**Background**

Firms that assemble small products need a table-mounted four-axis SCARA robot arm to pick, place and press home light parts. It works beside people's benches, in dry rooms with some dust. The drive cabinet already exists: it holds four 200 V motor drives, 700 W in all, and its power and encoder cables end in M28 plugs.

**Goals**

- Reach 400 mm, stroke 150 mm, payload 3 kg.
- Top speeds of 600°/s at shoulder and elbow, 1,000 mm/s on the lift and 2,600°/s on the roll.
- Swing at least 120° each way at the shoulder and 125° each way at the elbow.
- Roll tools with an inertia of up to 0.04 kg m².
- Hold a downward press of 120 N.
- Return to a taught place within 0.05 mm.
- The tool must not sink when power is cut.
- Carry two 4 mm air lines and eight signal wires from the base to the outer arm, with nothing hanging loose.
- The drives in the arm can be reached without cutting a lead or losing the taught positions.

**Constraints**

- The table has four M8 threads on a 120 mm square, and two 6 mm dowels midway along two opposite sides of it.
- Tools clamp on a 16 mm h7 shaft end, 30 mm long, with a hole of at least 7 mm through it.
- Base within 160 by 270 mm, cable plugs aside. Height at most 600 mm, mass at most 18 kg.
- Protection to IP20.
- A middle-priced product, 1,000 a year.
- The maker is a small robot builder with a machine shop. Tooling has to pay back over a few thousand arms, and each arm is assembled by hand.

The designer's answer:

**What 400 mm does to a joint**

At full reach, one arcminute of play at the shoulder moves the tool 400 × 0.00029 = 0.12 mm, more than twice the allowance. That rules out ordinary planetary gearboxes. I use hat-type strain wave units, 50 to 1, each with its own crossed roller bearing, so the joint needs no other bearing. The output is taken from the circular spline, which makes the ratio 51.

I split the reach into 225 and 175 mm. Two equal links of 200 mm would fold closer, but the payload's inertia at the elbow would be 3 × 0.2² = 0.12 kg m² instead of 0.09, and the elbow motor rides on the arm.

I want full speed in 0.2 s, which is 52 rad/s². With an outer arm of about 5 kg centred some 300 mm out, the shoulder turns 3 × 0.4² + 5 × 0.3² = 0.93 kg m² and needs 49 N m; quill, inner arm, rotor and wave generator bring that to about 67. A 400 W motor gives 1.27 × 51 × 0.7 = 45 N m continuously. The size 20 reducer is rated at 33, so the drive is limited to 30, and to 70 at the peak. That leaves only 3 N m on estimated masses, so the 0.2 s has to be recalculated with the roll's brake. The elbow needs about 11 N m, its rotor included. A 100 W motor and a size 17 unit give 0.32 × 51 × 0.7 = 11, and 34 at the peak. At 600°/s both motors run at 5,100 rpm, under their 6,000.

**One shaft that lifts and turns**

A separate screw and spline, joined by a yoke, would need two shafts side by side at the arm's tip. I buy one 16 mm shaft with both kinds of groove, a 16 mm lead and an 8 mm bore. The spline nut sits in the arm's floor and the screw nut above it. Turning the spline nut alone would make the quill spiral, so the lift motor turns along with every roll.

For the lift, a 1:1 belt gives 0.32 × 2π / 0.016 × 0.85 = 107 N, too little for the 120 N press. A 2:1 belt needs 7,500 rpm. With 40 to 30 teeth I get 142 N at 5,000 rpm, and 5,580 rpm when lift and roll both run flat out. A 0.32 N m spring-applied brake on the motor shaft holds 0.32 × 4/3 × 2π / 0.016 = 168 N, over four times the weight of quill and payload.

The roll needs about 10 to 1. In one belt from a 20-tooth pulley, the big pulley would have 211 teeth and be 201 mm across, in an arm 122 mm wide. Two belts in series, 66:20 and 64:20, give 10.56. That makes 3 N m, and 9 at the peak, which brings 0.04 kg m² to 2,600°/s in 0.2 s, before the motor's own inertia.

The quill's length adds up as 30 mm for the tool, two 12 mm collars, 144 mm between the two buffers, and 154 mm of travel: 352 mm. The collars are the end stops and meet their buffers 2 mm beyond each end of the stroke. The upper buffer stands on the screw nut's fixed housing; on the nut itself, the collar could screw tight.

**Leads past two joints**

The harness is 16 mm thick, and the joints' motor shafts are 14 and 8 mm, so it can't go through them. A loose hose from the base would change shape with every move and catch on things. Instead a tower rises from the back of the pedestal and leans forward until its swivel stands on the shoulder axis. A second swivel stands on the elbow axis. The two are always 225 mm apart, so the conduit between them keeps one shape and the leads only twist.

The price is a post behind the arm. The controller stops the shoulder at 132°, and a stud under the arm meets a polyurethane buffer half a degree later. I estimate that a runaway with 3 kg digs 11 mm into it; the arm would touch the tower after 12.6 mm. Where both joints bend the same way, the controller also narrows the elbow's range, from 141° with the shoulder at 72° to 108° with it at 132°.

**Structure, at a thousand a year**

High-pressure dies would not pay back at this volume. Pedestal, tower and outer-arm chassis are gravity die castings in A356, the first two round sand cores. They get 1.5° of draft, and mostly 1 mm of stock or more where seats are cut.

The chassis is a channel. Its floor is 6.5 mm thick at most, and alone, between the elbow's barrel and the nut's seat, it would let the quill give by more than 1.5 mm under the lift's 420 N peak. Side walls, 4 mm thick at the top and rising up to 69 mm above the underside, bring my estimate down to about 0.1 mm.

The inner arm is a 6063 extrusion, 104 by 54 mm. With the elbow at a right angle, the peak push twists it by 420 × 0.175 = 74 N m. In the closed tube between the joints that is about 1.4 MPa, so stiffness matters there, not strength. Top and underside are milled parallel, because they set the two axes. Steel rings under the joints' M3 heads keep these from sinking into the soft floor.

Seats, hubs and nut pulleys are turned from 6061, and brackets are laser-cut steel. The covers are moulded: PC-ABS for cowl and nut cover, ABS for caps and lids. Motors, reducers, belts, conduit, the small pulleys, and the quill with its nuts are bought.

**Assembly and service**

The shoulder motor goes into the pedestal under its seat, and its leads are plugged on through the rear hatch. Reducer, ring and hub follow, then the stop and the inner arm. The outer arm is built on the bench: elbow drive, spline nut, reduction shaft and roll motor, then the lift motor. Its plate is held 5 mm forward, so that the lift belt hangs slack while the ball screw is lowered into it. The outer arm is screwed to the inner one from below. Cowl, tower, harness and base panel come last.

For service, four screws free the user panel, which lifts out on the conduit. Two plugs under it are drawn off, and with four more screws and the upper collar off, the cowl lifts away. Cells on the arm back up its three encoders, and cells in the base back up the shoulder's, so no backup passes a plug that is parted.

**Against the brief**

The model doesn't yet have the roll's brake, the longer quill and the changed tower called for below. Its release waits for all three.

- Reach and stroke: met, 400 and 150 mm.
- Payload and speeds: met by calculation; cycles with 3 kg are to be tested.
- Shoulder swing: met, 132° each way.
- Elbow swing: missed in part. It is 141° over most of the field, but with the shoulder at 120° to the same side only about 115° is left. That is the tower's price. Its post has to be slimmer from front to back or stand further forward, until 125° is left there; how far has to be worked out, and may cost some of the shoulder's spare 12°.
- Tool inertia: the torque is enough by calculation; how the tool settles is to be tested. Press: met, 142 N.
- Return within 0.05 mm: to be tested.
- Tool held without power: missed so far, and to be tested once the roll has a brake. The brake is good for 168 N, but only the lift has one. The weight of quill and payload, 34 N, also turns the quill with 34 × 0.016 / 2π = 0.09 N m, and only the roll drive's friction resists that. The roll motor has to be one with a built-in brake, which makes it longer; how the fittings and leads above it make room, and where its two cores pass the arm's full power plug and the base's power socket, which has one way free, has to be worked out. A broken lift belt would let the tool drop too, so the manual has it lowered or propped before anyone works under it.
- People at nearby benches: not protected by the arm itself. The manual demands a guard, which whoever installs the arm builds and which takes room on the table; its door must trip the cabinet's stop circuit, which ramps the drives down before it cuts them.
- Air and signal lines: met, two 4 mm tubes and eight wires, all inside tower and conduit.
- Service: met, with every lead whole and every encoder backed up.
- Table, tool end and cabinet: met in size, with 9 mm holes for the M8 bolts, a 16 mm h7 end 30 mm long with an 8 mm hole, and M28 sockets. The four motors add up to 700 W. How the two round dowel holes allow for the table's tolerance is still to be worked out, and the buyer to be asked whether the plugs have 24 and 26 contacts.
- Base: met, 140 by 240 mm over the sockets. Height: met, 514 mm at the conduit's crown, and 554 with the longer quill up.
- Mass: 16 kg by estimate, to be weighed.
- IP20: missed with the quill down. Its top sinks to 356 mm, under the cowl's neck at 400, and leaves a 34 mm hole where 12.5 is the limit. The quill has to be at least 44 mm longer, which takes it up to 554 mm. The covers keep most dust out but don't seal.
- Price and payback of the tooling: not costed, which has to be done before release.

Three more points stay open. The 420 N peak loads the shoulder's bearing with 420 × 0.4 = 168 N m, plus some 15 from the outer arm's weight, which has to be confirmed against its moment rating. The shoulder buffer has only 1.6 mm in hand, so a full-speed crash has to be tried first, and it is replaced after a crash. The life of the twisting leads is to be tested.

design.py (build123d, millimetres) builds the pieces and their assembly, and ends with product, the parts list, where each made piece names the folder of its shop programs. Its other words: bodies: what moves as one, the first standing still; joins: how the copies of a body hold; joints: a tree, each at 0 in the pose drawn; stops: copies that meet at the end of a range; loops: pins that close a linkage; couples: gears, screws, belts and cables; cables: drawn only; order: each copy with the way it comes from, and how far; show: about six seconds of the product at work; stands: false if it is held, hung or bolted down; mounted: what a wall, door or bench holds; yearly: how many are made in a year; spec: the ratings, loads, sizes and flows of such a product; drives: what moves each axis; tools: tool points with their payload; unit: two parts of one bought reducer or screw. Part 1 of 5:

FILE: design.py
"""Four-axis SCARA robot: 400 mm reach, 150 mm stroke, 3 kg.

Base pieces stand about the shoulder axis and face -Y. Arm pieces have X along their link, from its joint.
Castings and the cowl keep their heights above the table. Reducer pieces have Z from the seat toward the output.
"""
import math
from functools import cache
from typing import NamedTuple

from build123d import *


# ---- Axes
INNER_LINK, OUTER_LINK = 225, 175
SHOULDER_POSE, ELBOW_POSE = -70.5, 111.5
SHOULDER_RANGE, ELBOW_RANGE, ROLL_RANGE, STROKE = 132, 141, 360, 150
OVERTRAVEL, LIFT_OVERTRAVEL = 0.5, 2  # degrees, and mm on the lift, from the controller's limit to the buffer
REDUCTION = 50

# ---- General
PITCH = {3: 0.5, 4: 0.7, 5: 0.8, 6: 1, 8: 1.25, 10: 1.5, 12: 1, 28: 1.5, 32: 1.5}
CLEAR = {3: 3.4, 4: 4.5, 5: 5.5, 8: 9, 10: 10.5}
LEAD_IN, SLIP = 0.5, 0.04  # chamfer on fits; play that comes off a pilot's diameter
CAST_DRAFT, CAST_STOCK = 1.5, 1  # flat cast faces fall away from the parting by the draft
DOWN, UP = (0, 0, -1), (0, 0, 1)

# ---- Pedestal
FOOT, FOOT_T, FOOT_R, FOOT_PAD, FOOT_RELIEF, FOOT_BOLTS, FOOT_SEAT = 140, 10.5, 6, 24, 2, 120, 8
FOOT_LAND = (50, 4)  # diameter and height of the cut that makes each bolt's flat seat
COLUMN_W, COLUMN_FRONT, COLUMN_R, COLUMN_WALL = 102, 47, 41, 7
HEAD_D, HEAD_TOP, HEAD_CURVE = 112, 162, [(56, 146), (54.8, 141), (52, 136.5), (44, 122)]
BOX_BACK, BOX_TOP, BOX_WALL, BOX_FLOOR = 152, 158, 9, 11  # connector box behind the column
HATCH_W, HATCH_H, HATCH_Z = 72, 120, 80
SEAT_D, SEAT_T, SEAT_TOP, SEAT_PCD, LEDGE_T = 92, 10, 142.5, 82, 11.5
SEAT_ANGLES = (15, 165, 195, 255, 285, 345)
WELL, WELL_NOTCH = 66, 28  # the motor's way through the ledge
RING_D, RING_BORE, RING_T, RING_SPIGOT, RING_PCD = 110, 91, 11, (95, 3), 102
STUD_AT, STUD_D = 72, 13
BUFFER_RADII, BUFFER_HALF, BUFFER_T, BUFFER_PAD = (59, 85), 51, 12, 24  # the shoulder's buffer, an arc behind the head, and its length ahead of each screw
STOP_PLATE_T, STOP_HEAD, STOP_BOSS = 5, 16, (26, 15)  # what the buffer lies on, the two screw heads that back it, and their bosses
CABLE_WAY, BUNDLE_AT = (22, 107, 139), 123  # the opening under the tower, and the harness in it
CLIP_RIB, CLIP_Z = (13, 8, 124), 132  # the rib for the harness' clip: its inner edge, thickness and lower end
EARTH_AT, EARTH_ZS, EARTH_LAND, EARTH_RIB = (-30, 124), (76, 87, 98), 10, (9, 12, 7)  # three earth screws on a bare land, and their rib's width, depth and length past them

# ---- Cable tower: side outlines (y, z) at distances from the middle plane
TOWER_ROWS = {
    0: [(104.5, 150), (104.5, 281.5), (26, 346), (-13, 350), (-31, 378), (-31, 415), (104, 415), (104, 392), (150, 322), (150, 150)],
    15: [(105, 150), (105, 281.8), (26.2, 346.5), (-12, 350.6), (-29.8, 378.2), (-29.8, 415), (103.5, 415), (103.5, 391.8), (149.5, 321.8), (149.5, 150)],
    27: [(120.5, 150), (120.5, 283), (35, 354), (-8, 355.5), (-26.5, 379), (-26.5, 415), (101.5, 415), (101.5, 391), (147.5, 321), (147.5, 150)],
    30: [(124.5, 150), (124.5, 283.2), (38, 356.6), (-4, 358.5), (-21, 381), (-21, 415), (97, 415), (97, 389.5), (143, 319.5), (143, 150)],
}
TOWER_WALL, TOWER_TOP, TOWER_FLANGE, TOWER_FLANGE_T = 5.5, 403, (74, -37, 112), 6
TOWER_FOOT, TOWER_FOOT_T, TOWER_LAND, TOWER_BOLTS = (100, 87, 153), 7.5, 35, (41, 98, 138)
TOWER_PLATE_T, TOWER_PLATE_SCREWS = 5, (32, (-27, 38, 102))

# ---- Inner arm, caps and lids
ARM_UNDER, ARM_H, ARM_W, ARM_EDGE_W, ARM_R, ARM_PAST = 176, 54, 104, 99, 4.5, 51
ARM_FLOOR, ARM_ROOM = 7, [(39, 20), (45, 14), (46, 0)]
CLAMP_T, CLAMP_RIM = 3, 5  # steel rings under the heads of the joints' screws
ARM_TOP, ARM_MID = ARM_UNDER + ARM_H, ARM_UNDER + ARM_H / 2
COVER_WALL, COVER_SEAT, COVER_NOOK = 2.2, 3, 3.8
CAP_H, CAP_LEAN, CAP_SCREWS, CAP_PANEL = 7, 1.2, (44.5, 21.5), (62, 73, 12, 1.4, 1.8)  # the raised panel runs out at the lower edge: its widths, top, height and bevel
LID_L, LID_W, LID_H, LID_R, LID_LEAN, LID_SCREWS = 98, 86, 11, 8, 1.6, (43, 37)
ELBOW_BUFFER, ELBOW_STOP_AT, ELBOW_STOP_BOSS = (13, 30, 5), 66, (18, 247)  # the ring's bore, diameter and height, its radius, and the chassis' bosses
BUFFER_STRETCH = 0.5  # a buffer's bore is so much under the head that it grips

# ---- Cowl. A row: x, half width at the rim, height of the crease, and x and half width where the shoulder ends
COWL_RIM, COWL_BAND, COWL_WALL, COWL_DRAFT, COWL_LEAN = 238, 10, 2.5, 1, 2.2
COWL_ROWS = [(232, 40, 279, 232, 22), (190, 44.7, 288, 190, 23), (150, 49, 297, 150, 24), (110, 53.2, 305, 110, 25), (70, 57, 314, 70, 26),
             (25, 60, 322, 25, 27), (-10, 61, 326, -8, 28), (-40, 58, 327, -30, 27), (-56, 47, 327, -41, 21), (-63, 24, 327, -45, 11), (-65, 0, 327, -46, 0)]
SHOULDER_TOP, SHOULDER_FALL, SHOULDER_SWELL = 382, 0.28, 6
# A cheek row, one for each of the first rows above: step in from the crease, half width and height of the crest, height of the crown
CHEEK_ROWS = [(0.2, 36.5, 309, 313), (0.2, 40, 337, 342), (0.2, 41.2, 360.5, 367), (0.6, 42, 380.5, 388), (2.6, 42, 396, 403),
              (7.5, 41.5, 408, 412.5), (12, 41, 409.5, 412.5), (13, 39, 408, 410.5)]
CHEEK_BACK, CHANNEL_W = [(-31, 322), (-20, 352), (-1, 404), (14, 422)], 59
NOSE_AXIS, NOSE_PROUD = 90, 1.8
NOSE_CURVE = [(225.4, 230), (225, 248), (223.5, 270), (220.3, 290), (215, 310), (207.8, 330), (199.2, 350), (186, 376), (166, 408)]
SPINE_W, SPINE_FRONT, SPINE_ROWS = 63, 227.5, [(280, -52), (375, -50.3), (412, -42)]
SHIELD_ROWS = [(208, 37, 281), (226, 27, 294.5)]  # the shield's bevelled lower edge: x, half width, height
DECK, DECK_BEND, DECK_SLOPE = 407, 30, 14.5
NECK_D, NECK_TOP, NECK_STEP, NECK_FLARE, NECK_HOLE = 44, 400, 385, 10, 34
WINDOW_W, WINDOW_BACK, WINDOW_END = 51, -37, 127
TAIL_SCREW, DECK_SCREWS = (-32, 396), (133, 19)

# ---- Lower nut cover, about the quill, from the chassis' underside
TRAY_T, TRAY_W, TRAY_TAIL, TRAY_SCREWS = 5, 76, (-99, 27), [(-3, 34), (-63, 28.5)]
CUP_ROWS, CUP_DEPTH, CUP_BOSS, CUP_NECK, CUP_WALL = [(-35, 33, 33, 14), (-26, 27, 27, 12)], 19, (50, 25), (42.5, 40), 2

# ---- Chassis
CHASSIS_UNDER, CHASSIS_PART, CHASSIS_FLOOR, CHASSIS_GAP = 236, 238.5, 242.5, 0.4
# The link is a deep channel. A row of a side wall or brace: x and y of its middle line, and its height there
SIDE_WALLS = [[(-4, -51.8, 252), (30, -51.8, 275), (42, -51, 292), (70, -49, 292), (110, -43.5, 292), (135, -40, 305), (160, -36.5, 305)],
              [(-4, 51.8, 252), (6, 51.8, 258.5), (46, 51, 258.5), (52, 50.5, 273.5), (70, 49.5, 273.5), (106, 44.5, 273.5), (130, 41, 305), (160, 36.5, 305)],
              [(31, -35, 260), (45, -48, 260)], [(37, 28, 260), (56, 48, 260)], [(12, -48.5, 258), (24, -47, 258)], [(12, 48.5, 258), (24, 47, 258)]]
SIDE_WALL_T = 4
CHASSIS_PAD, GATE_LAND = (34, 209, 38, 16), 57.4
BARREL_D, BARREL_BORE, BARREL_TOP, FLANGE_PCD, FLANGE_T, FLANGE_BOSS = 102, 84, 261, 93, 9, (56, 4)
WALL_D, WALL_BORE, WALL_TOP, WALL_PILOT = 76.5, 66, 308, (70.5, 2)
WALL_BOSS, WALL_BOSS_AT, WALL_BOSS_ANGLES = 9.4, 39.3, (55, 115, 245, 305)
SPLINE_SEAT, HOLDER_SEAT, POST_D, SUPPORT_T = 247, 242, 10, 10
JACK_FACE, JACK_WINDOW = 141, (28, 8)  # what the holder's jack screw bears on, and the spanner's way to it through the floor
SUPPORT_SIDE = [(35.4, 12), (26.5, 36.8), (-22, 40.6), (-53, 24)]

# ---- Quill and nuts: ball screw spline 1616
QUILL_D, QUILL_BORE, QUILL_L, QUILL_TIP, LEAD, TOOL_END = 16, 8, 352, 150, 16, 30
NUT_BODY, NUT_RING_L, NUT_FLANGE, NUT_FLANGE_T, NUT_PCD, NUT_NOSE, NUT_TAIL = 48, 21, 64, 6, 56, 36, 32
SPLINE_NUT_L, SPLINE_NUT_PCD, SCREW_NUT_L, SCREW_NUT_PCD, NUT_PROUD = 50, 30, 40, 25, 10
COLLAR_D, COLLAR_T, COLLAR_SLIT, COLLAR_SCREW_AT, COLLAR_POSE = 30, 12, 1.5, 11, -5
STOP_L, STOP_SKIRT, STOP_WALL, STOP_STRETCH = 13, 6, 2.4, 1  # the rubber cap on the spline nut's tail
LIFT_BUFFER, STOP_SEAT_T, STOP_SEAT_D, STOP_SEAT_LIP = (18, 30, 7), 3, 44, 2  # the lower stop's ring, and its seat over the screw nut

# ---- Belts, HTD 3M: teeth of the driven pulley, of the driver and of the belt, and its width
BELT_PITCH, BELT_LAND, BELT_BACK, GROOVE_DEPTH = 3, 0.38, 0.8, 1.28
BELT_TOOTH = [(0.35, 1.15), (0.6, 0.94), (0.8, 0.55), (0.92, 0)]
GROOVE_D, TOOTH_R, TEETH_W = 2, 0.3, 9.8
LIFT_BELT, ROLL_BELT, FIRST_BELT = (40, 30, 106, 9), (64, 20, 89, 15), (66, 20, 78, 9)
LIFT_BELT_Z, ROLL_BELT_Z, FIRST_BELT_Z = 286.5, 271, 255.5
LIFT_SIDE, SHAFT_SIDE, ROLL_SIDE = -20, 0, 22
LIFT_PULLEY_T, ROLL_PULLEY_T, ROLL_PULLEY_WEB, ROLL_PULLEY_RECESS, PULLEY_BORE, PULLEY_SPIGOT = 13, 16, 4, 48, 17, (20, 1.5)
LIFT_HUB, ROLL_HUB = 0, 16  # the lift motor's pulley has no hub, which leaves the shaft's end to the brake
PULLEY_PLAY, PULLEY_FLANGE_T, PULLEY_HUB_L = 1.3, 1.2, 7.5
PLATE_T, LIFT_PLATE_Z, ROLL_PLATE_Z, ADJUST = 4, 293.5, 275, 1.5
LIFT_POSTS, ROLL_POSTS = [(44, -46), (99, -42.5)], [(54, 47.5), (95, 43)]
TAB_W, TAB_DROP, TAB_SCREW_DROP, TAB_BACK = 11, 15, 10.5, 16
LIFT_PLATE_T, LIFT_PLATE_R, LIFT_TAB, LIFT_SLACK = 7, 4, (5, 11, 7), 5  # the tab's thickness, drop and screw's drop; the plate slides so far forward to take its belt
HOLDER_PLATE, HOLDER_R, HOLDER_T, HOLDER_D, HOLDER_SCREWS = (54, 48), 5, 6, 39, (21, 19)
BEARING, SNAP_RING, BEARING_SPAN = (12, 32, 10), (36.7, 2.1, 1.1), (-6, 15)  # 6201 NR: the ring's diameter, distance from the face and thickness
SHIM, BEARING_FLOAT = (12.05, 18, 1), 0.2  # between the inner rings; and the lower snap ring's play, so that no ring is preloaded
CIRCLIP, JOURNAL, SHAFT_COLLAR, SHAFT_SEAT = (11.5, 1), 12.005, (15, 0.5), 10  # the journal is k5
PINION_RECESS, END_WASHER, END_GAP = (13, 4), (4.3, 12, 1.6), 0.3  # the shaft ends so far short of the washer that clamps the pinion
BRAKE_D, BRAKE_L, BRAKE_PILOT, BRAKE_EAR_T, BRAKE_PCD, BRAKE_EARS = 39, 14, 1.5, 3, 46, (14, 134, 254)
BRAKE_POST, POST_BORE, HUB_WASHER = (7, 15.5), 37, (3.2, 12, 1)  # width and length of the three posts that carry the brake, and the pulley's room between them

# ---- Conduit, bracket and panels
CONDUIT_D, CONDUIT_ROOT, CONDUIT_BORE, CONDUIT_RIBS, CONDUIT_GRIP = 43, 39, 36, 21, 22
FITTING_Z, FITTING_ANGLE, FITTING_L, FITTING_D, FITTING_COLLAR, FITTING_BORE, FITTING_M = 419.5, 45, 64, 49, (56, 27), 26, 32
FITTING_LATCHES, LATCH_ARC, LATCH_DEPTH = [(0, 31, 39), (180, 56, 60)], 130, 1.5  # windows in the collar: the side, and from where to where along it
SWIVEL_HEXAGON, SWIVEL_NECK, SWIVEL_COLLAR = (41, 5), (34, 2), (37, 4.5)  # the spanner's hexagon, and diameter and top of what the elbow turns on
SHEET_T, PANEL_T, PANEL_W, PANEL_BACK, PANEL_END, PANEL_SCREWS = 3, 2, 48, -36, 126, (122, 17)
BLOCK, BLOCK_T, BLOCK_POST = (-24, 27, 46), 10, (13, 15)  # the swivel's block, and the inner edge and height of its post for the clip
TAIL_BLOCK, TAIL_BLOCK_H = (-36, -25, 53.5), 22.5
BRACKET_W, BRACKET_TOE, BRACKET_TOP, BRACKET_STUD = 38, -51, 392, 346
BOARD_WING, SOCKET_WING, WING_R, ARM_BOARD_AT = (48, 278, 335), (31, 356, 372), 3, 34  # the bracket's wings: outer edge, bottom and top
FRONT_X, FRONT_TOE, FRONT_TIP = 112, 141.5, 139  # the bracket under the panel's front end
PANEL_PARTS = {"lamp": (98, -10), "button": (43.5, 7), "air 1": (61, 9), "socket": (81, 13), "air 2": (103, 15)}
BUNDLE_D, CLIP_BAND, CLIP_LINER, CLIP_HOLE_AT, CLIP_END = 16, (12, 0.8), (14.4, 1.5), 18, 23  # a rubber-lined P-clip grips the harness at each end
CONNECTOR, SOCKET_H, PLUG_H, PLUG_NOSE, CONNECTOR_AT = (14, 22), 23, 14, 8, (20, 364)  # the arm's two connectors: height and width, lengths, and y and z of their middles
BASE_PANEL, MAIN_SOCKET, MAIN_FLATS = (96, 140), 28, 32  # with all that it carries
BASE_PARTS = {"power": (17.5, -41), "encoder": (-17.5, -41), "air 1": (-25, -14), "socket": (-6, -14), "air 2": (13, -14), "earth": (29, -12)}
BOARD, BOARD_T, BOARD_AT, BOARD_HOLES, BOARD_STANDOFF = (56, 28), 1.6, 45, (48, 19), 10
CELL, CELL_HOLDER, CELL_FLOOR, CELL_HOLDER_AT = (14.3, 50.3), (57, 32, 14), 3.5, 12


class Servo(NamedTuple):
    """An AC servo motor with a standard square flange."""
    size: float
    length: float
    flange_t: float
    pilot: float
    pcd: float
    angles: tuple
    shaft: float
    shaft_l: float
    key: float
    key_l: float
    tap: int
    tap_l: float


class Reducer(NamedTuple):
    """A hat-type strain wave unit with its crossed roller bearing, and what is fitted to it."""
    outer: float
    outer_pcd: float
    outer_t: float
    spline: float
    spline_pcd: float
    spline_t: float
    length: float
    cup: float
    hat: float
    washer: float
    washer_pcd: float
    seal: float
    servo: Servo
    servo_z: float


BIG_SERVO = Servo(60, 99, 7, 50, 70, (45, 135, 225, 315), 14, 30, 5, 20, 4, 15)
SMALL_SERVO = Servo(40, 68, 5, 30, 46, (135, 315), 8, 25, 3, 16, 3, 8)
SIZE_20 = Reducer(90, 84, 20, 70, 62, 7.5, 29, 52, 58, 28, 21, 61, BIG_SERVO, -SEAT_T)
SIZE_17 = Reducer(80, 74, 19, 60, 54, 6.5, 26.5, 44, 50, 22, 16, 56, SMALL_SERVO, -FLANGE_T - FLANGE_BOSS[1])
HAT_T, RING_THREAD, HUB_T, HUB_SKIRT, HUB_PILOT, HUB_RECESS, WAVE_WASHER_T = 3, 10, 4.5, 3, 6, 2, 3
PLUG_M, PLUG_PITCH, PLUG_L, PLUG_COLLAR, PLUG_RING_T = 10, 1, 8, (14, 3), 1  # DIN 908 grease plug


class Holes(NamedTuple):
    """A pattern of like holes: their mouths, the way the drill goes, and a counterbore (d, depth) or countersink."""
    name: str
    spots: list
    way: tuple
    d: float
    depth: float
    kind: str = "drill"
    blind: bool = False
    head: tuple = ()
    sink: float = 0
    fine: float = 0

    @property
    def pitch(self):
        return self.fine or PITCH[self.d]


def sin(a):
    return math.sin(math.radians(a))


def cos(a):
    return math.cos(math.radians(a))


def tan(a):
    return math.tan(math.radians(a))


def circle_of(pcd, angles, z, centre=(0, 0), start=0):
    """Points on a bolt circle: at the angles given, or so many evenly."""
    if isinstance(angles, int):
        angles = [start + 360 * k / angles for k in range(angles)]
    return [(centre[0] + pcd / 2 * cos(a), centre[1] + pcd / 2 * sin(a), z) for a in angles]


def corners(x, y, z, centre=(0, 0)):
    return [(centre[0] + i * x, centre[1] + j * y, z) for i, j in ((1, 1), (-1, 1), (-1, -1), (1, -1))]


def pitch_r(teeth):
    return teeth * BELT_PITCH / (2 * math.pi)


def centres(belt):
    """Distance between the pulleys at which the belt is taut."""
    big, small, c = pitch_r(belt[0]), pitch_r(belt[1]), belt[2]
    for _ in range(30):
        a = math.asin((big - small) / c)
        c = (belt[2] * BELT_PITCH - big * (math.pi + 2 * a) - small * (math.pi - 2 * a)) / (2 * math.cos(a))
    return c


def behind(driven, belt, side):
    return driven[0] - math.sqrt(centres(belt) ** 2 - (side - driven[1]) ** 2), side


def deck_z(x):
    return DECK - max(x - DECK_BEND, 0) * tan(DECK_SLOPE)


def stop_angle(a, b, gap):
    """Angle between two round stops, at radii a and b, when their centres are gap apart."""
    return math.degrees(math.acos((a * a + b * b - gap * gap) / (2 * a * b)))


# ---- Worked-out places
QUILL = (OUTER_LINK, 0)
LIFT_MOTOR, SHAFT = behind(QUILL, LIFT_BELT, LIFT_SIDE), behind(QUILL, ROLL_BELT, SHAFT_SIDE)
ROLL_MOTOR = behind(SHAFT, FIRST_BELT, ROLL_SIDE)
SEAT_UNDER, FLANGE_TOP, SUPPORT_TOP = SEAT_TOP - SEAT_T, BARREL_TOP + FLANGE_T, WALL_TOP + SUPPORT_T
SPLINE_TOP = SPLINE_SEAT + NUT_FLANGE_T + NUT_PROUD
SCREW_UNDER = SUPPORT_TOP + NUT_FLANGE_T - NUT_RING_L - NUT_PROUD
SPLINE_TAIL = SPLINE_TOP - SPLINE_NUT_L
COLLAR_ZS = (QUILL_TIP + TOOL_END, QUILL_TIP + QUILL_L - COLLAR_T)
LIFT_TOP = SPLINE_TAIL - STOP_L - COLLAR_ZS[0] - COLLAR_T
LIFT_BOTTOM = LIFT_TOP - STROKE - 2 * LIFT_OVERTRAVEL
BLOCK_TOP = DECK - COWL_WALL
PANEL_TOP = BLOCK_TOP + PANEL_T
CLIP_BACK = BUNDLE_D / 2 + CLIP_LINER[1] + CLIP_BAND[1]  # from the harness' middle to the face that its clip is screwed to
BUFFER_ANGLE = SHOULDER_RANGE + OVERTRAVEL + math.degrees(math.asin(STUD_D / 2 / STUD_AT))  # of the buffer's end faces
STOP_ANGLE = BUFFER_ANGLE + stop_angle(STUD_AT, STUD_AT, BUFFER_PAD + STOP_HEAD / 2)
ELBOW_STOP_ANGLE = 180 - ELBOW_RANGE - OVERTRAVEL - stop_angle(ELBOW_STOP_AT, ELBOW_STOP_AT, (STUD_D + ELBOW_BUFFER[1]) / 2)
FOOT_LAND_AT = (COLUMN_W + FOOT_LAND[0]) / 2 + 0.5
TOWER_SPOTS = [(i * TOWER_BOLTS[0], y) for i in (1, -1) for y in TOWER_BOLTS[1:]]
TOWER_DOWELS = [(i * TOWER_BOLTS[0], sum(TOWER_BOLTS[1:]) / 2) for i in (1, -1)]
TOWER_PLATE_SPOTS = [(i * TOWER_PLATE_SCREWS[0], y) for i in (1, -1) for y in TOWER_PLATE_SCREWS[1]]
HATCH_SPOTS = [(x, y) for x, y, _ in corners(HATCH_W / 2 + 6, HATCH_H / 2 + 3, 0)]
TRAY_SPOTS = [(x, i * y) for x, y in TRAY_SCREWS for i in (1, -1)]
TOE_SPOTS, LEG_SPOTS = [(BRACKET_TOE + 5, y) for y in (10, -10)], [(FRONT_TOE - 13, y) for y in (9, -9)]
PANEL_SPOTS, TAIL_SPOTS = [(BLOCK[1] - 6.5, y) for y in (19, -19)], [(sum(TAIL_BLOCK[:2]) / 2, y) for y in (13, -13)]


def at(spots, z):
    return [(p[0], p[1], z) for p in spots]


# ---- Features, each added to the piece that is being built
def disc(d, z0, z1, spots=((0, 0),), mode=Mode.ADD):
    with Locations(*at(spots, (z0 + z1) / 2)):
        Cylinder(d / 2, abs(z1 - z0), mode=mode)


def block(x0, x1, y0, y1, z0, z1, mode=Mode.ADD):
    with Locations(((x0 + x1) / 2, (y0 + y1) / 2, (z0 + z1) / 2)):
        Box(abs(x1 - x0), abs(y1 - y0), abs(z1 - z0), mode=mode)


def outline(points, radii=0, plane=Plane.XY):
    """A polygon with rounded corners, as a face."""
    radii = radii if isinstance(radii, (list, tuple)) else [radii] * len(points)
    edges, ends = [], []
    for k, r in enumerate(radii):
        a, p, b = Vector(*points[k - 1]), Vector(*points[k]), Vector(*points[(k + 1) % len(points)])
        u, v = (a - p).normalized(), (b - p).normalized()
        half = math.acos(max(min(u.dot(v), 1), -1)) / 2
        reach = r / math.tan(half)
        ends.append((p + u * reach, p + (u + v).normalized() * (r / math.sin(half) - r) if r else None, p + v * reach))
    for k, (a, mid, b) in enumerate(ends):
        edges += [Edge.make_three_point_arc(a, mid, b)] if mid is not None else []
        edges.append(Edge.make_line(b, ends[(k + 1) % len(ends)][0]))
    return plane * Face(Wire(edges))


def slab(x0, x1, y0, y1, r, z):
    return outline([(x0, y0), (x1, y0), (x1, y1), (x0, y1)], r, Plane.XY.offset(z))


def inset(points, d):
    """An anticlockwise polygon with its sides moved in by d."""
    moved = []
    for k, p in enumerate(points):
        u, v = (Vector(*p) - Vector(*points[k - 1])).normalized(), (Vector(*points[(k + 1) % len(points)]) - Vector(*p)).normalized()
        moved.append((p[0] - d * (u.Y + v.Y) / (1 + u.dot(v)), p[1] + d * (u.X + v.X) / (1 + u.dot(v))))
    return moved


def turned(profile, centre=(0, 0), mode=Mode.ADD):
    """A closed profile of (radius, z), revolved about an upright axis."""
    revolve(outline(profile, 0, Plane((*centre, 0), (1, 0, 0), (0, -1, 0))), Axis((*centre, 0), UP), mode=mode)


def cone(d0, z0, d1, z1, centre=(0, 0), mode=Mode.ADD):
    turned([(0, z0), (d0 / 2, z0), (d1 / 2, z1), (0, z1)], centre, mode)


def broken(points, c=LEAD_IN):
    """A closed, anticlockwise turned profile with its square outside corners chamfered."""
    out = []
    for k, p in enumerate(points):
        u, v = Vector(*p) - Vector(*points[k - 1]), Vector(*points[(k + 1) % len(points)]) - Vector(*p)
        square = p[0] > 0 and abs(u.dot(v)) < 1e-6 and u.cross(v).Z > 0 and min(u.length, v.length) > 2.1 * c
        out += [tuple(Vector(*p) - u.normalized() * c)[:2], tuple(Vector(*p) + v.normalized() * c)[:2]] if square else [p]
    return out


def drill(*patterns):
    for h in patterns:
        r = h.d / 2
        mouth = [(h.head[0] / 2, 0), (h.head[0] / 2, h.head[1]), (r, h.head[1])] if h.head else [(h.sink / 2, 0), (r, h.sink / 2 - r)] if h.sink else [(r, 0)]
        core = (h.d - h.pitch) / 2 if h.kind == "tap" else r - 0.1
        beyond = 3 * h.pitch if h.kind == "tap" else 1.5
        end = [(core, h.depth), (core, h.depth + beyond), (0, h.depth + beyond)] if h.blind and h.kind != "drill" else [(0, h.depth)]
        tool = Solid.revolve(outline([(0, -0.5), (mouth[0][0], -0.5), *mouth, (r, h.depth), *end], 0, Plane.XZ), 360, Axis.Z)
        add([Plane(p, z_dir=h.way) * tool for p in h.spots], mode=Mode.SUBTRACT)


def crowned(half, z0, z1):
    """All between two heights, which close in from the parting plane X = 0 by the casting's draft."""
    fall = half * tan(CAST_DRAFT)
    return Solid.extrude(outline([(0, z0), (half, z0 + fall), (half, z1 - fall), (0, z1), (-half, z1 - fall), (-half, z0 + fall)], 0, Plane.XZ.offset(200)), (0, 400, 0))


def cast_plate(width, y0, y1, r, z0, z1):
    """A flange with draft on every side from the parting plane X = 0."""
    half, fall = width / 2, width / 2 * tan(CAST_DRAFT)
    plan = outline([(0, y0), (half, y0 + fall), (half, y1 - fall), (0, y1), (-half, y1 - fall), (-half, y0 + fall)], [0, r, r] * 2, Plane.XY.offset(z0 - 1))
    return Solid.extrude(plan, (0, 0, z1 - z0 + 2)) & crowned(half + 1, z0, z1)


# ---------------------------------------------------------------- Base
PEDESTAL_HOLES = {
    # four M8 bolts on a 120 mm square and two 6 mm dowels mate with the table
    "foot": Holes("foot bolts", corners(FOOT_BOLTS / 2, FOOT_BOLTS / 2, 0), UP, CLEAR[8], FOOT_T),
    "pins": Holes("table dowels", [(i * FOOT_BOLTS / 2, 0, FOOT_RELIEF) for i in (1, -1)], UP, 6, FOOT_T - FOOT_RELIEF, "ream"),
    "seat": Holes("seat screws", circle_of(SEAT_PCD, SEAT_ANGLES, SEAT_UNDER), DOWN, 4, 7.5, "tap", True),
    "ring": Holes("ring screws", circle_of(RING_PCD, 4, HEAD_TOP, start=45), DOWN, 3, 7, "tap", True),
    "tower": Holes("tower screws", at(TOWER_SPOTS, BOX_TOP), DOWN, 5, BOX_WALL, "tap"),
    "dowels": Holes("tower dowels", at(TOWER_DOWELS, BOX_TOP), DOWN, 5, 5, "ream", True),
    "buffers": Holes("stop screws", circle_of(2 * STUD_AT, [i * STOP_ANGLE - 90 for i in (1, -1)], BOX_TOP), DOWN, 10, STOP_BOSS[1], "tap"),
    "clip": Holes("clip screw", [(CLIP_HOLE_AT, BUNDLE_AT - CLIP_BACK, CLIP_Z)], (0, -1, 0), 4, CLIP_RIB[1], "tap"),
    "earth": Holes("earth screws", [(*EARTH_AT, z) for z in EARTH_ZS], (0, -1, 0), 4, EARTH_RIB[1], "tap"),
    "panel": Holes("panel screws", [(x, BOX_BACK, HATCH_Z + z) for x, z in HATCH_SPOTS], (0, -1, 0), 4, BOX_WALL + 4, "tap"),
}


def column_plan(wall, back, z):
    half, fall = COLUMN_W / 2 - wall, COLUMN_W / 2 * tan(CAST_DRAFT)
    front = wall - COLUMN_FRONT
    return outline([(0, front), (half, front + fall), (half, back - fall), (0, back), (-half, back - fall), (-half, front + fall)],
                   [0, COLUMN_R - wall, 3, 0, 3, COLUMN_R - wall], Plane.XY.offset(z))


@cache
def pedestal_form():
    """The outside as cast, with stock on the underside, both tops and the back."""
    stock = CAST_STOCK + COLUMN_W / 2 * tan(CAST_DRAFT)
    with BuildPart() as head:
        with BuildSketch(Plane.YZ):
            with BuildLine():
                ThreePointArc(*HEAD_CURVE[:3])
                Polyline(*HEAD_CURVE[2:], (0, HEAD_CURVE[3][1]), (0, HEAD_TOP + 5), (HEAD_D / 2, HEAD_TOP + 5), HEAD_CURVE[0])
            make_face()
        revolve(axis=Axis.Z)
        add(crowned(HEAD_D, 0, HEAD_TOP + stock), mode=Mode.INTERSECT)
    with BuildPart() as form:
        extrude(column_plan(0, BOX_BACK + stock, -5), amount=HEAD_TOP + 10)
        add(crowned(COLUMN_W, -stock - 0.3, BOX_TOP + stock), mode=Mode.INTERSECT)
        add(cast_plate(FOOT, -FOOT / 2 - 1, FOOT / 2 + 1, FOOT_R, -stock - 0.3, FOOT_T))
        root = [e for e in form.edges() if FOOT_SEAT < e.center().Z < FOOT_T + 0.1 and e.center().Y < FOOT / 2 - 5 and 1 < abs(e.center().X) < COLUMN_W / 2 + 0.1 and e.center().Y > -COLUMN_FRONT - 1]
        fillet(root, 3)
        add(head.part)
    return form.part


@cache
def pedestal_core(prints=5):
    """The rooms for motor and connectors, with their three openings"""
    ledge = SEAT_UNDER - LEDGE_T
    with BuildPart() as core:
        extrude(column_plan(COLUMN_WALL, BOX_BACK - BOX_WALL + 0.5, BOX_FLOOR), amount=BOX_TOP - BOX_WALL - BOX_FLOOR)
        fillet(core.edges().group_by(Axis.Z)[0] + core.edges().group_by(Axis.Z)[-1], 2.5)
        disc(SEAT_D + 12, ledge, HEAD_TOP, mode=Mode.SUBTRACT)
        block(-FOOT, FOOT, -FOOT, 36, ledge, HEAD_TOP, Mode.SUBTRACT)
        disc(STOP_BOSS[0], BOX_TOP - STOP_BOSS[1], BOX_TOP, PEDESTAL_HOLES["buffers"].spots, Mode.SUBTRACT)
        block(CLIP_RIB[0], COLUMN_W / 2, BUNDLE_AT - CLIP_BACK - CLIP_RIB[1], BUNDLE_AT - CLIP_BACK, CLIP_RIB[2], BOX_TOP, Mode.SUBTRACT)
        block(-COLUMN_W / 2, EARTH_AT[0] + EARTH_RIB[0] / 2, EARTH_AT[1] - EARTH_RIB[1], EARTH_AT[1] + CAST_STOCK, EARTH_ZS[0] - EARTH_RIB[2], EARTH_ZS[-1] + EARTH_RIB[2], Mode.SUBTRACT)
        extrude(slab(-WELL / 2, WELL / 2, -WELL / 2, WELL / 2, 9, ledge - 1), amount=LEDGE_T + 3)
        extrude(slab(-WELL_NOTCH / 2, WELL_NOTCH / 2, 0, 43, 5, ledge - 1), amount=LEDGE_T + 3)
        r, floor = SEAT_D / 2 - CAST_STOCK, SEAT_UNDER + CAST_STOCK
        revolve(outline([(0, floor), (r - 0.6, floor), (r, HEAD_TOP), (r, HEAD_TOP + prints), (0, HEAD_TOP + prints)], [0, 1.5, 0, 0, 0], Plane.YZ), Axis.Z)
        extrude(slab(-CABLE_WAY[0], *CABLE_WAY, 14, BOX_TOP - BOX_WALL), amount=BOX_WALL + prints)
        hatch = outline([p[:2] for p in corners(HATCH_W / 2, HATCH_H / 2, 0, (0, HATCH_Z))], 4, Plane.XZ.offset(BOX_WALL + 3 - BOX_BACK))
        extrude(hatch, amount=BOX_WALL + 3 + prints, dir=(0, 1, 0))
    return core.part


def make_pedestal():
    pad = FOOT / 2 - FOOT_PAD
    with BuildPart() as pedestal:
        add(pedestal_form())
        add(pedestal_core(), mode=Mode.SUBTRACT)
        block(-FOOT, FOOT, -FOOT, BOX_BACK, 0, HEAD_TOP, Mode.INTERSECT)
        block(-pad, pad, -FOOT, 2 * FOOT, -1, FOOT_RELIEF, Mode.SUBTRACT)
        block(-FOOT, FOOT, -pad, pad, -1, FOOT_RELIEF, Mode.SUBTRACT)
        block(-FOOT, FOOT, FOOT / 2 + 2, 2 * FOOT, -1, FOOT_RELIEF, Mode.SUBTRACT)
        with BuildSketch(Plane.XY.offset(BOX_TOP)):
            with Locations((0, FOOT)):
                Rectangle(FOOT, 2 * FOOT)
            Circle(HEAD_D / 2 + 0.3, mode=Mode.SUBTRACT)
        extrude(amount=10, mode=Mode.SUBTRACT)
        disc(SEAT_D, SEAT_UNDER, HEAD_TOP, mode=Mode.SUBTRACT)
        disc(RING_SPIGOT[0], HEAD_TOP - RING_SPIGOT[1] - LEAD_IN, HEAD_TOP, mode=Mode.SUBTRACT)
        cone(RING_SPIGOT[0], HEAD_TOP - LEAD_IN, RING_SPIGOT[0] + 2 * LEAD_IN, HEAD_TOP, mode=Mode.SUBTRACT)
        with BuildSketch(Plane.XY.offset(FOOT_SEAT)):
            with Locations(*corners(FOOT_LAND_AT, FOOT_BOLTS / 2 + FOOT_LAND[0] / 2, 0)):
                SlotCenterToCenter(FOOT_LAND[0], FOOT_LAND[0], 90)
        extrude(amount=FOOT_LAND[1], mode=Mode.SUBTRACT)
        block(EARTH_AT[0] - EARTH_LAND / 2, 0, EARTH_AT[1], EARTH_AT[1] + 2 * CAST_STOCK, EARTH_ZS[0] - 2 * EARTH_RIB[2], EARTH_ZS[-1] + 2 * EARTH_RIB[2], Mode.SUBTRACT)
        drill(*PEDESTAL_HOLES.values())
    return pedestal.part


STOP_PLATE_HOLES = Holes("stop screws", at(PEDESTAL_HOLES["buffers"].spots, 0), UP, CLEAR[10], STOP_PLATE_T)
BUFFER_HOLES = Holes("screw heads", at(STOP_PLATE_HOLES.spots, BUFFER_T), DOWN, STOP_HEAD - BUFFER_STRETCH, BUFFER_T)


def buffer_plan():
    """The stud under the arm runs squarely into either end."""
    ends = [p[:2] for p in circle_of(2 * FOOT, [i * BUFFER_ANGLE - 90 for i in (1, -1)], 0)]
    with BuildSketch() as plan:
        Circle(BUFFER_RADII[1])
        Circle(BUFFER_RADII[0], mode=Mode.SUBTRACT)
        Polygon((0, 0), *ends, align=None, mode=Mode.INTERSECT)
        Rectangle(2 * BUFFER_HALF, 2 * FOOT, mode=Mode.INTERSECT)
        fillet(plan.vertices(), 1)
    return plan.sketch


def make_stop_plate():
    with BuildPart() as plate:
        extrude(buffer_plan(), amount=STOP_PLATE_T, dir=UP)
        drill(STOP_PLATE_HOLES)
    return plate.part


def make_shoulder_buffer():
    with BuildPart() as buffer:
        extrude(buffer_plan(), amount=BUFFER_T, dir=UP)
        drill(BUFFER_HOLES)
    return buffer.part


TOWER_HOLES = {
    "foot": Holes("foot screws", at(TOWER_SPOTS, BOX_TOP), UP, CLEAR[5], TOWER_FOOT_T),
    "dowels": Holes("dowels", at(TOWER_DOWELS, BOX_TOP), UP, 5.05, TOWER_FOOT_T, "ream"),
    "plate": Holes("plate screws", at(TOWER_PLATE_SPOTS, TOWER_TOP), DOWN, 3, TOWER_FLANGE_T + 1, "tap"),
}


def tower_body(wall, prints=0):
    faces = []
    for x, row in TOWER_ROWS.items():
        points = inset(row[::-1], wall)[::-1]
        points = [(y, row[k][1] + math.copysign(prints, z - 300) if k in (0, 5, 6, 9) else z) for k, (y, z) in enumerate(points)]
        radii = [0, 10 + wall, 14 + wall, 12 - wall, 12 - wall, 0, 0, 10 + wall, 30 - wall, 0]
        across = x - wall * min(x / 30, 1)
        faces += [(side * across, outline(points, radii, Plane.YZ.offset(side * across))) for side in ((1, -1) if x else (1,))]
    return Solid.make_loft([f.outer_wire() for _, f in sorted(faces, key=lambda f: f[0])], ruled=True)


@cache
def tower_form():
    with BuildPart() as form:
        add(tower_body(0))
        block(-FOOT, FOOT, -FOOT, 2 * FOOT, BOX_TOP + 3, TOWER_TOP - 2, Mode.INTERSECT)
        add(cast_plate(*TOWER_FOOT, 6, BOX_TOP - 2.3, BOX_TOP + TOWER_FOOT_T + 2.4))
        add(cast_plate(*TOWER_FLANGE, 8, TOWER_TOP - TOWER_FLANGE_T - 1, TOWER_TOP + 2))
    return form.part


def make_tower():
    with BuildPart() as tower:
        add(tower_form())
        add(tower_body(TOWER_WALL), mode=Mode.SUBTRACT)
        block(-FOOT, FOOT, -FOOT, 2 * FOOT, BOX_TOP, TOWER_TOP, Mode.INTERSECT)
        for side in (1, -1):
            block(side * TOWER_LAND, side * FOOT, 0, 2 * FOOT, BOX_TOP + TOWER_FOOT_T, BOX_TOP + 2 * TOWER_FOOT_T, Mode.SUBTRACT)
        drill(*TOWER_HOLES.values())
    return tower.part


TOWER_PLATE_HOLES = {
    "screws": Holes("screws", at(TOWER_PLATE_SPOTS, TOWER_PLATE_T), DOWN, CLEAR[3], TOWER_PLATE_T, sink=6.8),
    "swivel": Holes("swivel thread", [(0, 0, TOWER_PLATE_T)], DOWN, FITTING_M, TOWER_PLATE_T, "tap"),  # M32 x 1.5 conduit thread
}


def tower_plate_plan():
    half = TOWER_FLANGE[0] / 2
    return slab(-half, half, TOWER_FLANGE[1] + 0.5, TOWER_FLANGE[2] - 0.5, 8, 0)


def make_tower_plate():
    with BuildPart() as plate:
        extrude(tower_plate_plan(), amount=TOWER_PLATE_T)
        drill(*TOWER_PLATE_HOLES.values())
    return plate.part


RING_PROFILE = broken([(RING_BORE / 2, -RING_SPIGOT[1]), ((RING_SPIGOT[0] - SLIP) / 2, -RING_SPIGOT[1]), ((RING_SPIGOT[0] - SLIP) / 2, 0), (RING_D / 2, 0), (RING_D / 2, RING_T), (RING_BORE / 2, RING_T)])
RING_HOLES = {"screws": Holes("screws", circle_of(RING_PCD, 4, RING_T, start=45), DOWN, CLEAR[3], RING_T, head=(6, 5))}


def make_shoulder_ring():
    with BuildPart() as ring:
        turned(RING_PROFILE)
        drill(*RING_HOLES.values())
    return ring.part


# ---------------------------------------------------------------- Inner arm (Z from its middle height)
ARM_ENDS = (-ARM_PAST, INNER_LINK + ARM_PAST)
ARM_HOLES = {
    "shoulder": Holes("shoulder screws", circle_of(SIZE_20.spline_pcd, 16, -ARM_H / 2), UP, CLEAR[3], ARM_FLOOR),
    "elbow": Holes("elbow screws", circle_of(SIZE_17.spline_pcd, 16, ARM_H / 2, (INNER_LINK, 0)), DOWN, CLEAR[3], ARM_FLOOR),
    "top lid": Holes("lid screws", corners(*LID_SCREWS, ARM_H / 2), DOWN, 3, ARM_FLOOR, "tap"),
    "bottom lid": Holes("lid screws", corners(*LID_SCREWS, -ARM_H / 2, (INNER_LINK, 0)), UP, 3, ARM_FLOOR, "tap"),
    "stud": Holes("stop stud", [(STUD_AT, 0, -ARM_H / 2)], UP, 8, ARM_FLOOR, "tap"),
    "buffer": Holes("buffer screw", [(INNER_LINK - ELBOW_STOP_AT, 0, ARM_H / 2)], DOWN, 8, ARM_FLOOR, "tap"),
    "rear cap": Holes("cap screws", [(ARM_ENDS[0], y, z) for y, z, _ in corners(*CAP_SCREWS, 0)], (1, 0, 0), 3, 6, "tap", True),
    "front cap": Holes("cap screws", [(ARM_ENDS[1], y, z) for y, z, _ in corners(*CAP_SCREWS, 0)], (-1, 0, 0), 3, 6, "tap", True),
}
ARM_BORES = [(0, -1, SIZE_20), (INNER_LINK, 1, SIZE_17)]  # where, on which side, and for which reducer


def arm_section(wall=0, plane=Plane.XY):
    edge, top = ARM_EDGE_W / 2, ARM_H / 2
    points = inset([(edge, -top), (ARM_W / 2, 0), (edge, top), (-edge, top), (-ARM_W / 2, 0), (-edge, -top)], wall)
    return outline(points, [max(ARM_R - wall, 1), 60, max(ARM_R - wall, 1)] * 2, plane)


def arm_room(plane=Plane.XY):
    half = [(y, -z) for y, z in ARM_ROOM[:-1]] + ARM_ROOM[::-1]
    return outline(half + [(-y, -z) for y, z in half], 3, plane)


def clamp_d(u):
    return u.spline_pcd + 2 * CLAMP_RIM


def clamp_holes(u):
    return Holes("screws", circle_of(u.spline_pcd, 16, 0), UP, CLEAR[3], CLAMP_T)


def clamp_plan(u):
    with BuildSketch() as plan:
        Circle(clamp_d(u) / 2)
        Circle(clamp_d(u) / 2 - 2 * CLAMP_RIM, mode=Mode.SUBTRACT)
    return plan.sketch


def clamp_ring(u):
    """Spreads the load of a joint's sixteen screws over the arm's floor."""
    with BuildPart() as ring:
        extrude(clamp_plan(u), amount=CLAMP_T)
        drill(clamp_holes(u))
    return ring.part


def make_shoulder_clamp_ring():
    return clamp_ring(SIZE_20)


def make_elbow_clamp_ring():
    return clamp_ring(SIZE_17)


def make_inner_arm():
    """Top and underside are milled flat and parallel: they seat the hubs, and so set the two axes."""
    with BuildPart() as arm:
        extrude(arm_section(0, Plane.YZ.offset(ARM_ENDS[0])), amount=ARM_ENDS[1] - ARM_ENDS[0], dir=(1, 0, 0))
        extrude(arm_room(Plane.YZ.offset(ARM_ENDS[0])), amount=ARM_ENDS[1] - ARM_ENDS[0], dir=(1, 0, 0), mode=Mode.SUBTRACT)
        for x, side, unit in ARM_BORES:  # the hub's pilot, and across from it the way in for clamp ring and driver
            disc(unit.cup, 0, side * ARM_H, [(x, 0)], Mode.SUBTRACT)
            cone(unit.cup, side * (ARM_H / 2 - LEAD_IN), unit.cup + 2 * LEAD_IN, side * ARM_H / 2, (x, 0), Mode.SUBTRACT)
            disc(clamp_d(unit) + 2, 0, -side * ARM_H, [(x, 0)], Mode.SUBTRACT)
        drill(*ARM_HOLES.values())
    return arm.part


def nooks(screws, r, z0, z1):
    """The corners of a cover that are let down for its screws."""
    grow = (z1 - z0) * tan(3)
    for x, y, _ in corners(*screws, 0):
        far = math.copysign(20, x), math.copysign(20, y)
        loft([slab(*sorted((x - math.copysign(r + g, x), x + far[0])), *sorted((y - math.copysign(r + g, y), y + far[1])), r + g, z) for z, g in ((z0, 0), (z1, grow))], mode=Mode.SUBTRACT)


@cache
def end_cap_form(wall):
    """The cap's outside, or with a wall the room in it."""
    narrow, wide, top, proud, bevel = CAP_PANEL
    panels = []
    for z in (CAP_H if wall else CAP_H - 2, CAP_H + proud):
        d, bottom = (z - CAP_H) * bevel / proud, wall + 0.1 + CAP_LEAN * z / CAP_H - ARM_H / 2
        side = [(wide / 2 - wall / 2 - d, bottom), (narrow / 2 - wall / 2 - d, top - wall / 2 - d)]
        panels.append(outline(side + [(-x, y) for x, y in side[::-1]], [1, 6 - d, 6 - d, 1], Plane.XY.offset(z - wall)))
    with BuildPart() as form:
        loft([arm_section(wall), arm_section(wall + CAP_LEAN, Plane.XY.offset(CAP_H - wall))])
        if not wall:
            fillet(form.edges().group_by(Axis.Z)[-1], 2)
        loft(panels)
        nooks(CAP_SCREWS, COVER_NOOK + wall, -1 if wall else COVER_SEAT, CAP_H + 3)
    return form.part


@cache
def joint_lid_form(wall):
    with BuildPart() as form:
        loft([slab(d - LID_L / 2, LID_L / 2 - d, d - LID_W / 2, LID_W / 2 - d, LID_R - d, z) for d, z in ((wall, 0), (wall + LID_LEAN, LID_H - wall))])
        fillet(form.edges().group_by(Axis.Z)[-1], 4 - wall)
        nooks(LID_SCREWS, COVER_NOOK + wall, -1 if wall else COVER_SEAT, LID_H + 1)
    return form.part


def screw_ways(spots, z0, z1):
    return [Solid.make_cone(CLEAR[3] / 2, CLEAR[3] / 2 + 0.1, abs(z1 - z0), Plane((p[0], p[1], z0), z_dir=(0, 0, z1 - z0))) for p in spots]


def make_end_cap():
    with BuildPart() as cap:
        add(end_cap_form(0))
        add(end_cap_form(COVER_WALL), mode=Mode.SUBTRACT)
        add(screw_ways(corners(*CAP_SCREWS, 0), 0, COVER_SEAT), mode=Mode.SUBTRACT)
    return cap.part


def make_joint_lid():
    with BuildPart() as lid:
        add(joint_lid_form(0))
        add(joint_lid_form(COVER_WALL), mode=Mode.SUBTRACT)
        add(screw_ways(corners(*LID_SCREWS, 0), 0, COVER_SEAT), mode=Mode.SUBTRACT)
    return lid.part


# ---------------------------------------------------------------- Cowl
def belly_ring(points, wall=0, fall=0):
    """A line round the outer arm through the points of one side, moved in by wall and closed ahead of the nose."""
    rim = [Vector(r[0], r[1]) for r in COWL_ROWS]
    rim += [Vector(p.X, -p.Y) for p in rim[-2::-1]]
    run = [sum((b - a).length for a, b in zip(rim[:k], rim[1:k + 1])) for k in range(len(rim))]
    ways = [Vector(-1, 0), *((rim[k + 1] - rim[k - 1]).normalized() for k in range(1, len(points)))]
    side = [Vector(*p) + Vector(-t.Y, t.X) * wall for p, t in zip(points, ways)]
    side = [Vector(p.X, i * p.Y, p.Z - fall * p.X) for i, half in ((1, side), (-1, side[-2::-1])) for p in half]
    return Wire([Edge.make_spline(side, parameters=run), Edge.make_line(side[-1], side[0])])


def rim_ring(z, wall):
    return belly_ring([(r[0], r[1], z) for r in COWL_ROWS], wall)


def crease_in(z):
    return COWL_BAND * tan(COWL_DRAFT) + (z - COWL_RIM - COWL_BAND) * tan(COWL_LEAN)

def ahead_of_nose(back):
    """All that lies ahead of the nose's face, moved back by so much."""
    points = []
    for k, (x, z) in enumerate(NOSE_CURVE):
        a, b = NOSE_CURVE[max(k - 1, 0)], NOSE_CURVE[min(k + 1, len(NOSE_CURVE) - 1)]
        points.append(Vector(x - back * math.hypot(1, (b[0] - a[0]) / (b[1] - a[1])), 0, z))
    far = [points[-1], Vector(270, 0, points[-1].Z), Vector(270, 0, points[0].Z), points[0]]
    side = Face(Wire([Edge.make_spline(points), *(Edge.make_line(a, b) for a, b in zip(far, far[1:]))]))
    axis = Axis((NOSE_AXIS, 0, 0), UP)
    return Solid.revolve(side.rotate(axis, -50), 100, axis)


def above_deck(down, half=80):
    bend = DECK_BEND - down * tan(DECK_SLOPE / 2)
    points = [(-80, DECK - down), (bend, DECK - down), (240, DECK - down - (240 - bend) * tan(DECK_SLOPE)), (240, 440), (-80, 440)]
    return Solid.extrude(outline(points, 0, Plane.XZ.offset(half)), (0, 2 * half, 0))


def cheeks(wall):
    faces = []
    for (x, half, crease, *_), (step, crest, crest_z, crown) in zip(COWL_ROWS, CHEEK_ROWS):
        root = half - crease_in(crease) - step
        side = [(root - 1, crease - 8), (root, crease), (crest, crest_z), (CHANNEL_W / 2 - 3, crown + 1)]
        points = inset(side + [(-y, z) for y, z in side[::-1]], wall)
        rise = wall * 0.15 * (x > 60)
        faces.append(outline([(y, z - rise) for y, z in points], [0, 0, 4 - wall, 0, 0, 4 - wall, 0, 0], Plane.YZ.offset(x)))
    back = [(x + wall * 1.07, z) for x, z in CHEEK_BACK]
    flare = 60 * tan(3)
    with BuildPart() as form:
        loft(faces)
        extrude(outline([(back[0][0], 280), *back, (-80, back[-1][1]), (-80, 280)], [0, 0, 0, 25 - wall, 0, 0, 0], Plane.XZ), amount=70, both=True, mode=Mode.SUBTRACT)
        channel = Solid.extrude(outline([(-CHANNEL_W / 2 - wall + flare, 350), (CHANNEL_W / 2 + wall - flare, 350), (CHANNEL_W / 2 + wall + flare / 3, 430), (-CHANNEL_W / 2 - wall - flare / 3, 430)], 0, Plane.YZ.offset(-70)), (300, 0, 0))
        add(channel & above_deck(wall + 0.6), mode=Mode.SUBTRACT)
    return form.part


def spine_half(z):
    return SPINE_W / 2 - (z - SPINE_ROWS[0][0]) * tan(COWL_DRAFT)


def spine(wall):
    """The raised strip from the tail, over the deck, to the shield on the nose."""
    faces = []
    for z, tail in SPINE_ROWS:
        half, front = spine_half(z) - wall, SPINE_FRONT - 3.4 * wall - (z - SPINE_ROWS[0][0]) * tan(COWL_DRAFT)
        points = [(tail + wall, -half), (front - 5, -half), (front + 1.6, 0), (front - 5, half), (tail + wall, half)]
        faces.append(outline(points, [7 - wall, 2, 90, 2, 7 - wall], Plane.XY.offset(z)))
    with BuildPart() as form:
        loft(faces, ruled=True)
        add(above_deck(wall), mode=Mode.SUBTRACT)
        add(ahead_of_nose(wall - NOSE_PROUD), mode=Mode.SUBTRACT)
        if not wall:
            fillet([e for f in form.faces() if f.normal_at().Z > 0.9 for e in f.edges() if abs(e.center().Y) > 5 or abs(e.center().X - DECK_BEND) > 1], 2)
            shield = Solid.make_loft([outline([(-half, z), (half, z), (half, 340), (-half, 340)], [8, 8, 0, 0], Plane.YZ.offset(x)).outer_wire() for x, half, z in SHIELD_ROWS])
            add(Solid.make_box(30, 80, 40, Plane((SHIELD_ROWS[0][0] + 1, -40, 275))) - shield, mode=Mode.SUBTRACT)
    return form.part


def belly(wall):
    """The lower hull: a band, sides that lean in to the crease, and the shoulder above it."""
    rim = rim_ring(0, 0).edges().filter_by(GeomType.BSPLINE)[0]
    crease, swell, top = [], [], []
    for x, y, z, top_x, top_y in COWL_ROWS:
        t, d = rim.tangent_at(rim.param_at_point((x, y, 0))), crease_in(z)
        inward = Vector(-t.Y * (x < 0), t.X * (y > 0))
        low, high = Vector(x, y, z - wall * 0.2) + inward * d, Vector(top_x, top_y, SHOULDER_TOP - SHOULDER_FALL * top_x - wall * 0.3)
        crease.append(low)
        swell.append((low + high) / 2 - inward * SHOULDER_SWELL * min(max((10 - x) / 50, 0), 1) * (0.4 + 0.6 * abs(t.X)))
        top.append((top_x, top_y, SHOULDER_TOP - wall * 0.3))
    rings = [rim_ring(COWL_RIM, wall), rim_ring(COWL_RIM + COWL_BAND, wall + COWL_BAND * tan(COWL_DRAFT)), belly_ring(crease, wall), belly_ring(swell, wall * 1.05), belly_ring(top, wall * 1.1, SHOULDER_FALL)]
    skin = [*Shell.make_loft(rings[:3], ruled=True).faces(), *Shell.make_loft(rings[2:]).faces(), Face(rings[0]), Face(rings[-1])]
    return Solid(Shell(skin)).fix()


@cache
def cowl_form(wall):
    """The cowl's outside, or with a wall the room in it."""
    step, r, foot = NECK_STEP - wall * 0.6, NECK_D / 2 - wall, 336
    with BuildPart() as form:
        add(belly(wall))
        add(cheeks(wall))
        add(ahead_of_nose(wall), mode=Mode.SUBTRACT)
        add(spine(wall))
        turned([(0, foot), (r + 1.3 + (step - foot) * tan(NECK_FLARE), foot), (r + 1.3, step), (r + 0.3, step), (r, NECK_TOP - wall), (0, NECK_TOP - wall)], QUILL)
    return form.part


def cowl_windows():
    """The opening through which the user panel, with all that hangs on it, is lifted out; and the quill's hole."""
    faces = [slab(WINDOW_BACK - g, WINDOW_END + g, -WINDOW_W / 2 - g, WINDOW_W / 2 + g, 2 + g, z) for z, g in ((376, 0), (410, -0.4))]
    return [Solid.make_loft([f.outer_wire() for f in faces]), Solid.make_cone(NECK_HOLE / 2, NECK_HOLE / 2 + 0.2, 6, Plane((*QUILL, NECK_TOP - 4)))]


DECK_WAY = (-sin(DECK_SLOPE), 0, -cos(DECK_SLOPE))
COWL_HOLES = {
    "left": Holes("tail screw", [(TAIL_SCREW[0], spine_half(TAIL_SCREW[1]), TAIL_SCREW[1])], (0, -1, 0), CLEAR[3], COWL_WALL + 0.5),
    "right": Holes("tail screw", [(TAIL_SCREW[0], -spine_half(TAIL_SCREW[1]), TAIL_SCREW[1])], (0, 1, 0), CLEAR[3], COWL_WALL + 0.5),
    "deck": Holes("deck screws", [(DECK_SCREWS[0], i * DECK_SCREWS[1], deck_z(DECK_SCREWS[0])) for i in (1, -1)], DECK_WAY, CLEAR[3], COWL_WALL + 0.5),
}


def make_cowl():
    with BuildPart() as cowl:
        add(cowl_form(0))
        add(cowl_form(COWL_WALL), mode=Mode.SUBTRACT)
        add(cowl_windows(), mode=Mode.SUBTRACT)
        drill(*COWL_HOLES.values())
    return cowl.part


@cache
def nut_cover_form(wall):
    """Tray, cup and neck under the arm's nose; Z points down from the chassis."""
    tail, tail_half = TRAY_TAIL
    tray = [(tail, -tail_half), (CUP_ROWS[0][0], -TRAY_W / 2), (16, -TRAY_W / 2), (31, -17), (31, 17), (16, TRAY_W / 2), (CUP_ROWS[0][0], TRAY_W / 2), (tail, tail_half)]
    with BuildPart() as form:
        loft([outline(inset(tray, wall + d), [16 - wall, 20, 14 - wall, 10, 10, 14 - wall, 20, 16 - wall], Plane.XY.offset(z)) for d, z in ((0, 0), (0.5, TRAY_T - wall))])
        loft([slab(x0 + wall, x1 - wall, wall - half, half - wall, r - wall, z) for (x0, x1, half, r), z in zip(CUP_ROWS, (0, CUP_DEPTH - wall))])
        boss, neck = CUP_BOSS[0] / 2 - wall, CUP_NECK[0] / 2 - wall
        turned([(0, 8), (boss + 1.6, 8), (boss, CUP_BOSS[1] - wall - 1), (boss - 1, CUP_BOSS[1] - wall), (neck + 0.3, CUP_BOSS[1] - wall), (neck, CUP_NECK[1] - wall), (0, CUP_NECK[1] - wall)])
        seat = -1 if wall else COVER_SEAT
        for x, y in TRAY_SPOTS:
            loft([slab(x - r, x + r, *sorted((y - math.copysign(r, y), y + math.copysign(20, y))), r - 0.1, z) for r, z in ((3.3 + wall, seat), (4.3 + wall, CUP_DEPTH + 1))], mode=Mode.SUBTRACT)
    return form.part


def nut_cover_windows():
    return [*screw_ways(TRAY_SPOTS, 0, COVER_SEAT), Solid.make_cone(NECK_HOLE / 2, NECK_HOLE / 2 + 0.2, 6, Plane.XY.offset(CUP_NECK[1] - 4))]


def make_nut_cover():
    with BuildPart() as cover:
        add(nut_cover_form(0))
        add(nut_cover_form(CUP_WALL), mode=Mode.SUBTRACT)
        add(nut_cover_windows(), mode=Mode.SUBTRACT)
    return cover.part


# ---------------------------------------------------------------- Conduit (X toward the far fitting, Z from the knuckle)
ARCH_START = FITTING_L * cos(FITTING_ANGLE), FITTING_L * sin(FITTING_ANGLE)
ARCH_R = (INNER_LINK / 2 - ARCH_START[0]) / sin(FITTING_ANGLE)
ARCH_CENTRE = INNER_LINK / 2, ARCH_START[1] - ARCH_R * cos(FITTING_ANGLE)
BARREL = Plane((0, 0, 0), (0, 1, 0), (cos(FITTING_ANGLE), 0, sin(FITTING_ANGLE)))
SWIVEL_TOP = TOWER_TOP + TOWER_PLATE_T + SWIVEL_HEXAGON[1]


def arch(a):
    """The conduit's cross plane, a degrees past its crown."""
    return Plane((ARCH_CENTRE[0] + ARCH_R * sin(a), 0, ARCH_CENTRE[1] + ARCH_R * cos(a)), (0, 1, 0), (cos(a), 0, -sin(a)))


def make_conduit():
    step = 2 * FITTING_ANGLE / CONDUIT_RIBS
    half, root, tip = math.radians(step) * (ARCH_R - CONDUIT_D / 2) / 2 - 0.15, CONDUIT_ROOT / 2 - 0.8, CONDUIT_D / 2
    rib = Solid.revolve(outline([(root, -half), (tip, -half + 0.2), (tip, half - 0.2), (root, half)], [0, 1.6, 1.6, 0], Plane.XZ), 360, Axis.Z)
    with BuildPart() as conduit:
        with BuildSketch(arch(-FITTING_ANGLE)):
            Circle(CONDUIT_ROOT / 2)
            Circle(CONDUIT_BORE / 2, mode=Mode.SUBTRACT)
        revolve(axis=Axis((ARCH_CENTRE[0], 0, ARCH_CENTRE[1]), (0, 1, 0)), revolution_arc=2 * FITTING_ANGLE)
        for side in (-1, 1):
            with BuildSketch(arch(side * FITTING_ANGLE)):
                Circle(CONDUIT_D / 2)
                Circle(CONDUIT_BORE / 2, mode=Mode.SUBTRACT)
            extrude(amount=side * CONDUIT_GRIP)
        add([arch((k + 0.5) * step - FITTING_ANGLE) * rib for k in range(CONDUIT_RIBS)])
    return conduit.part
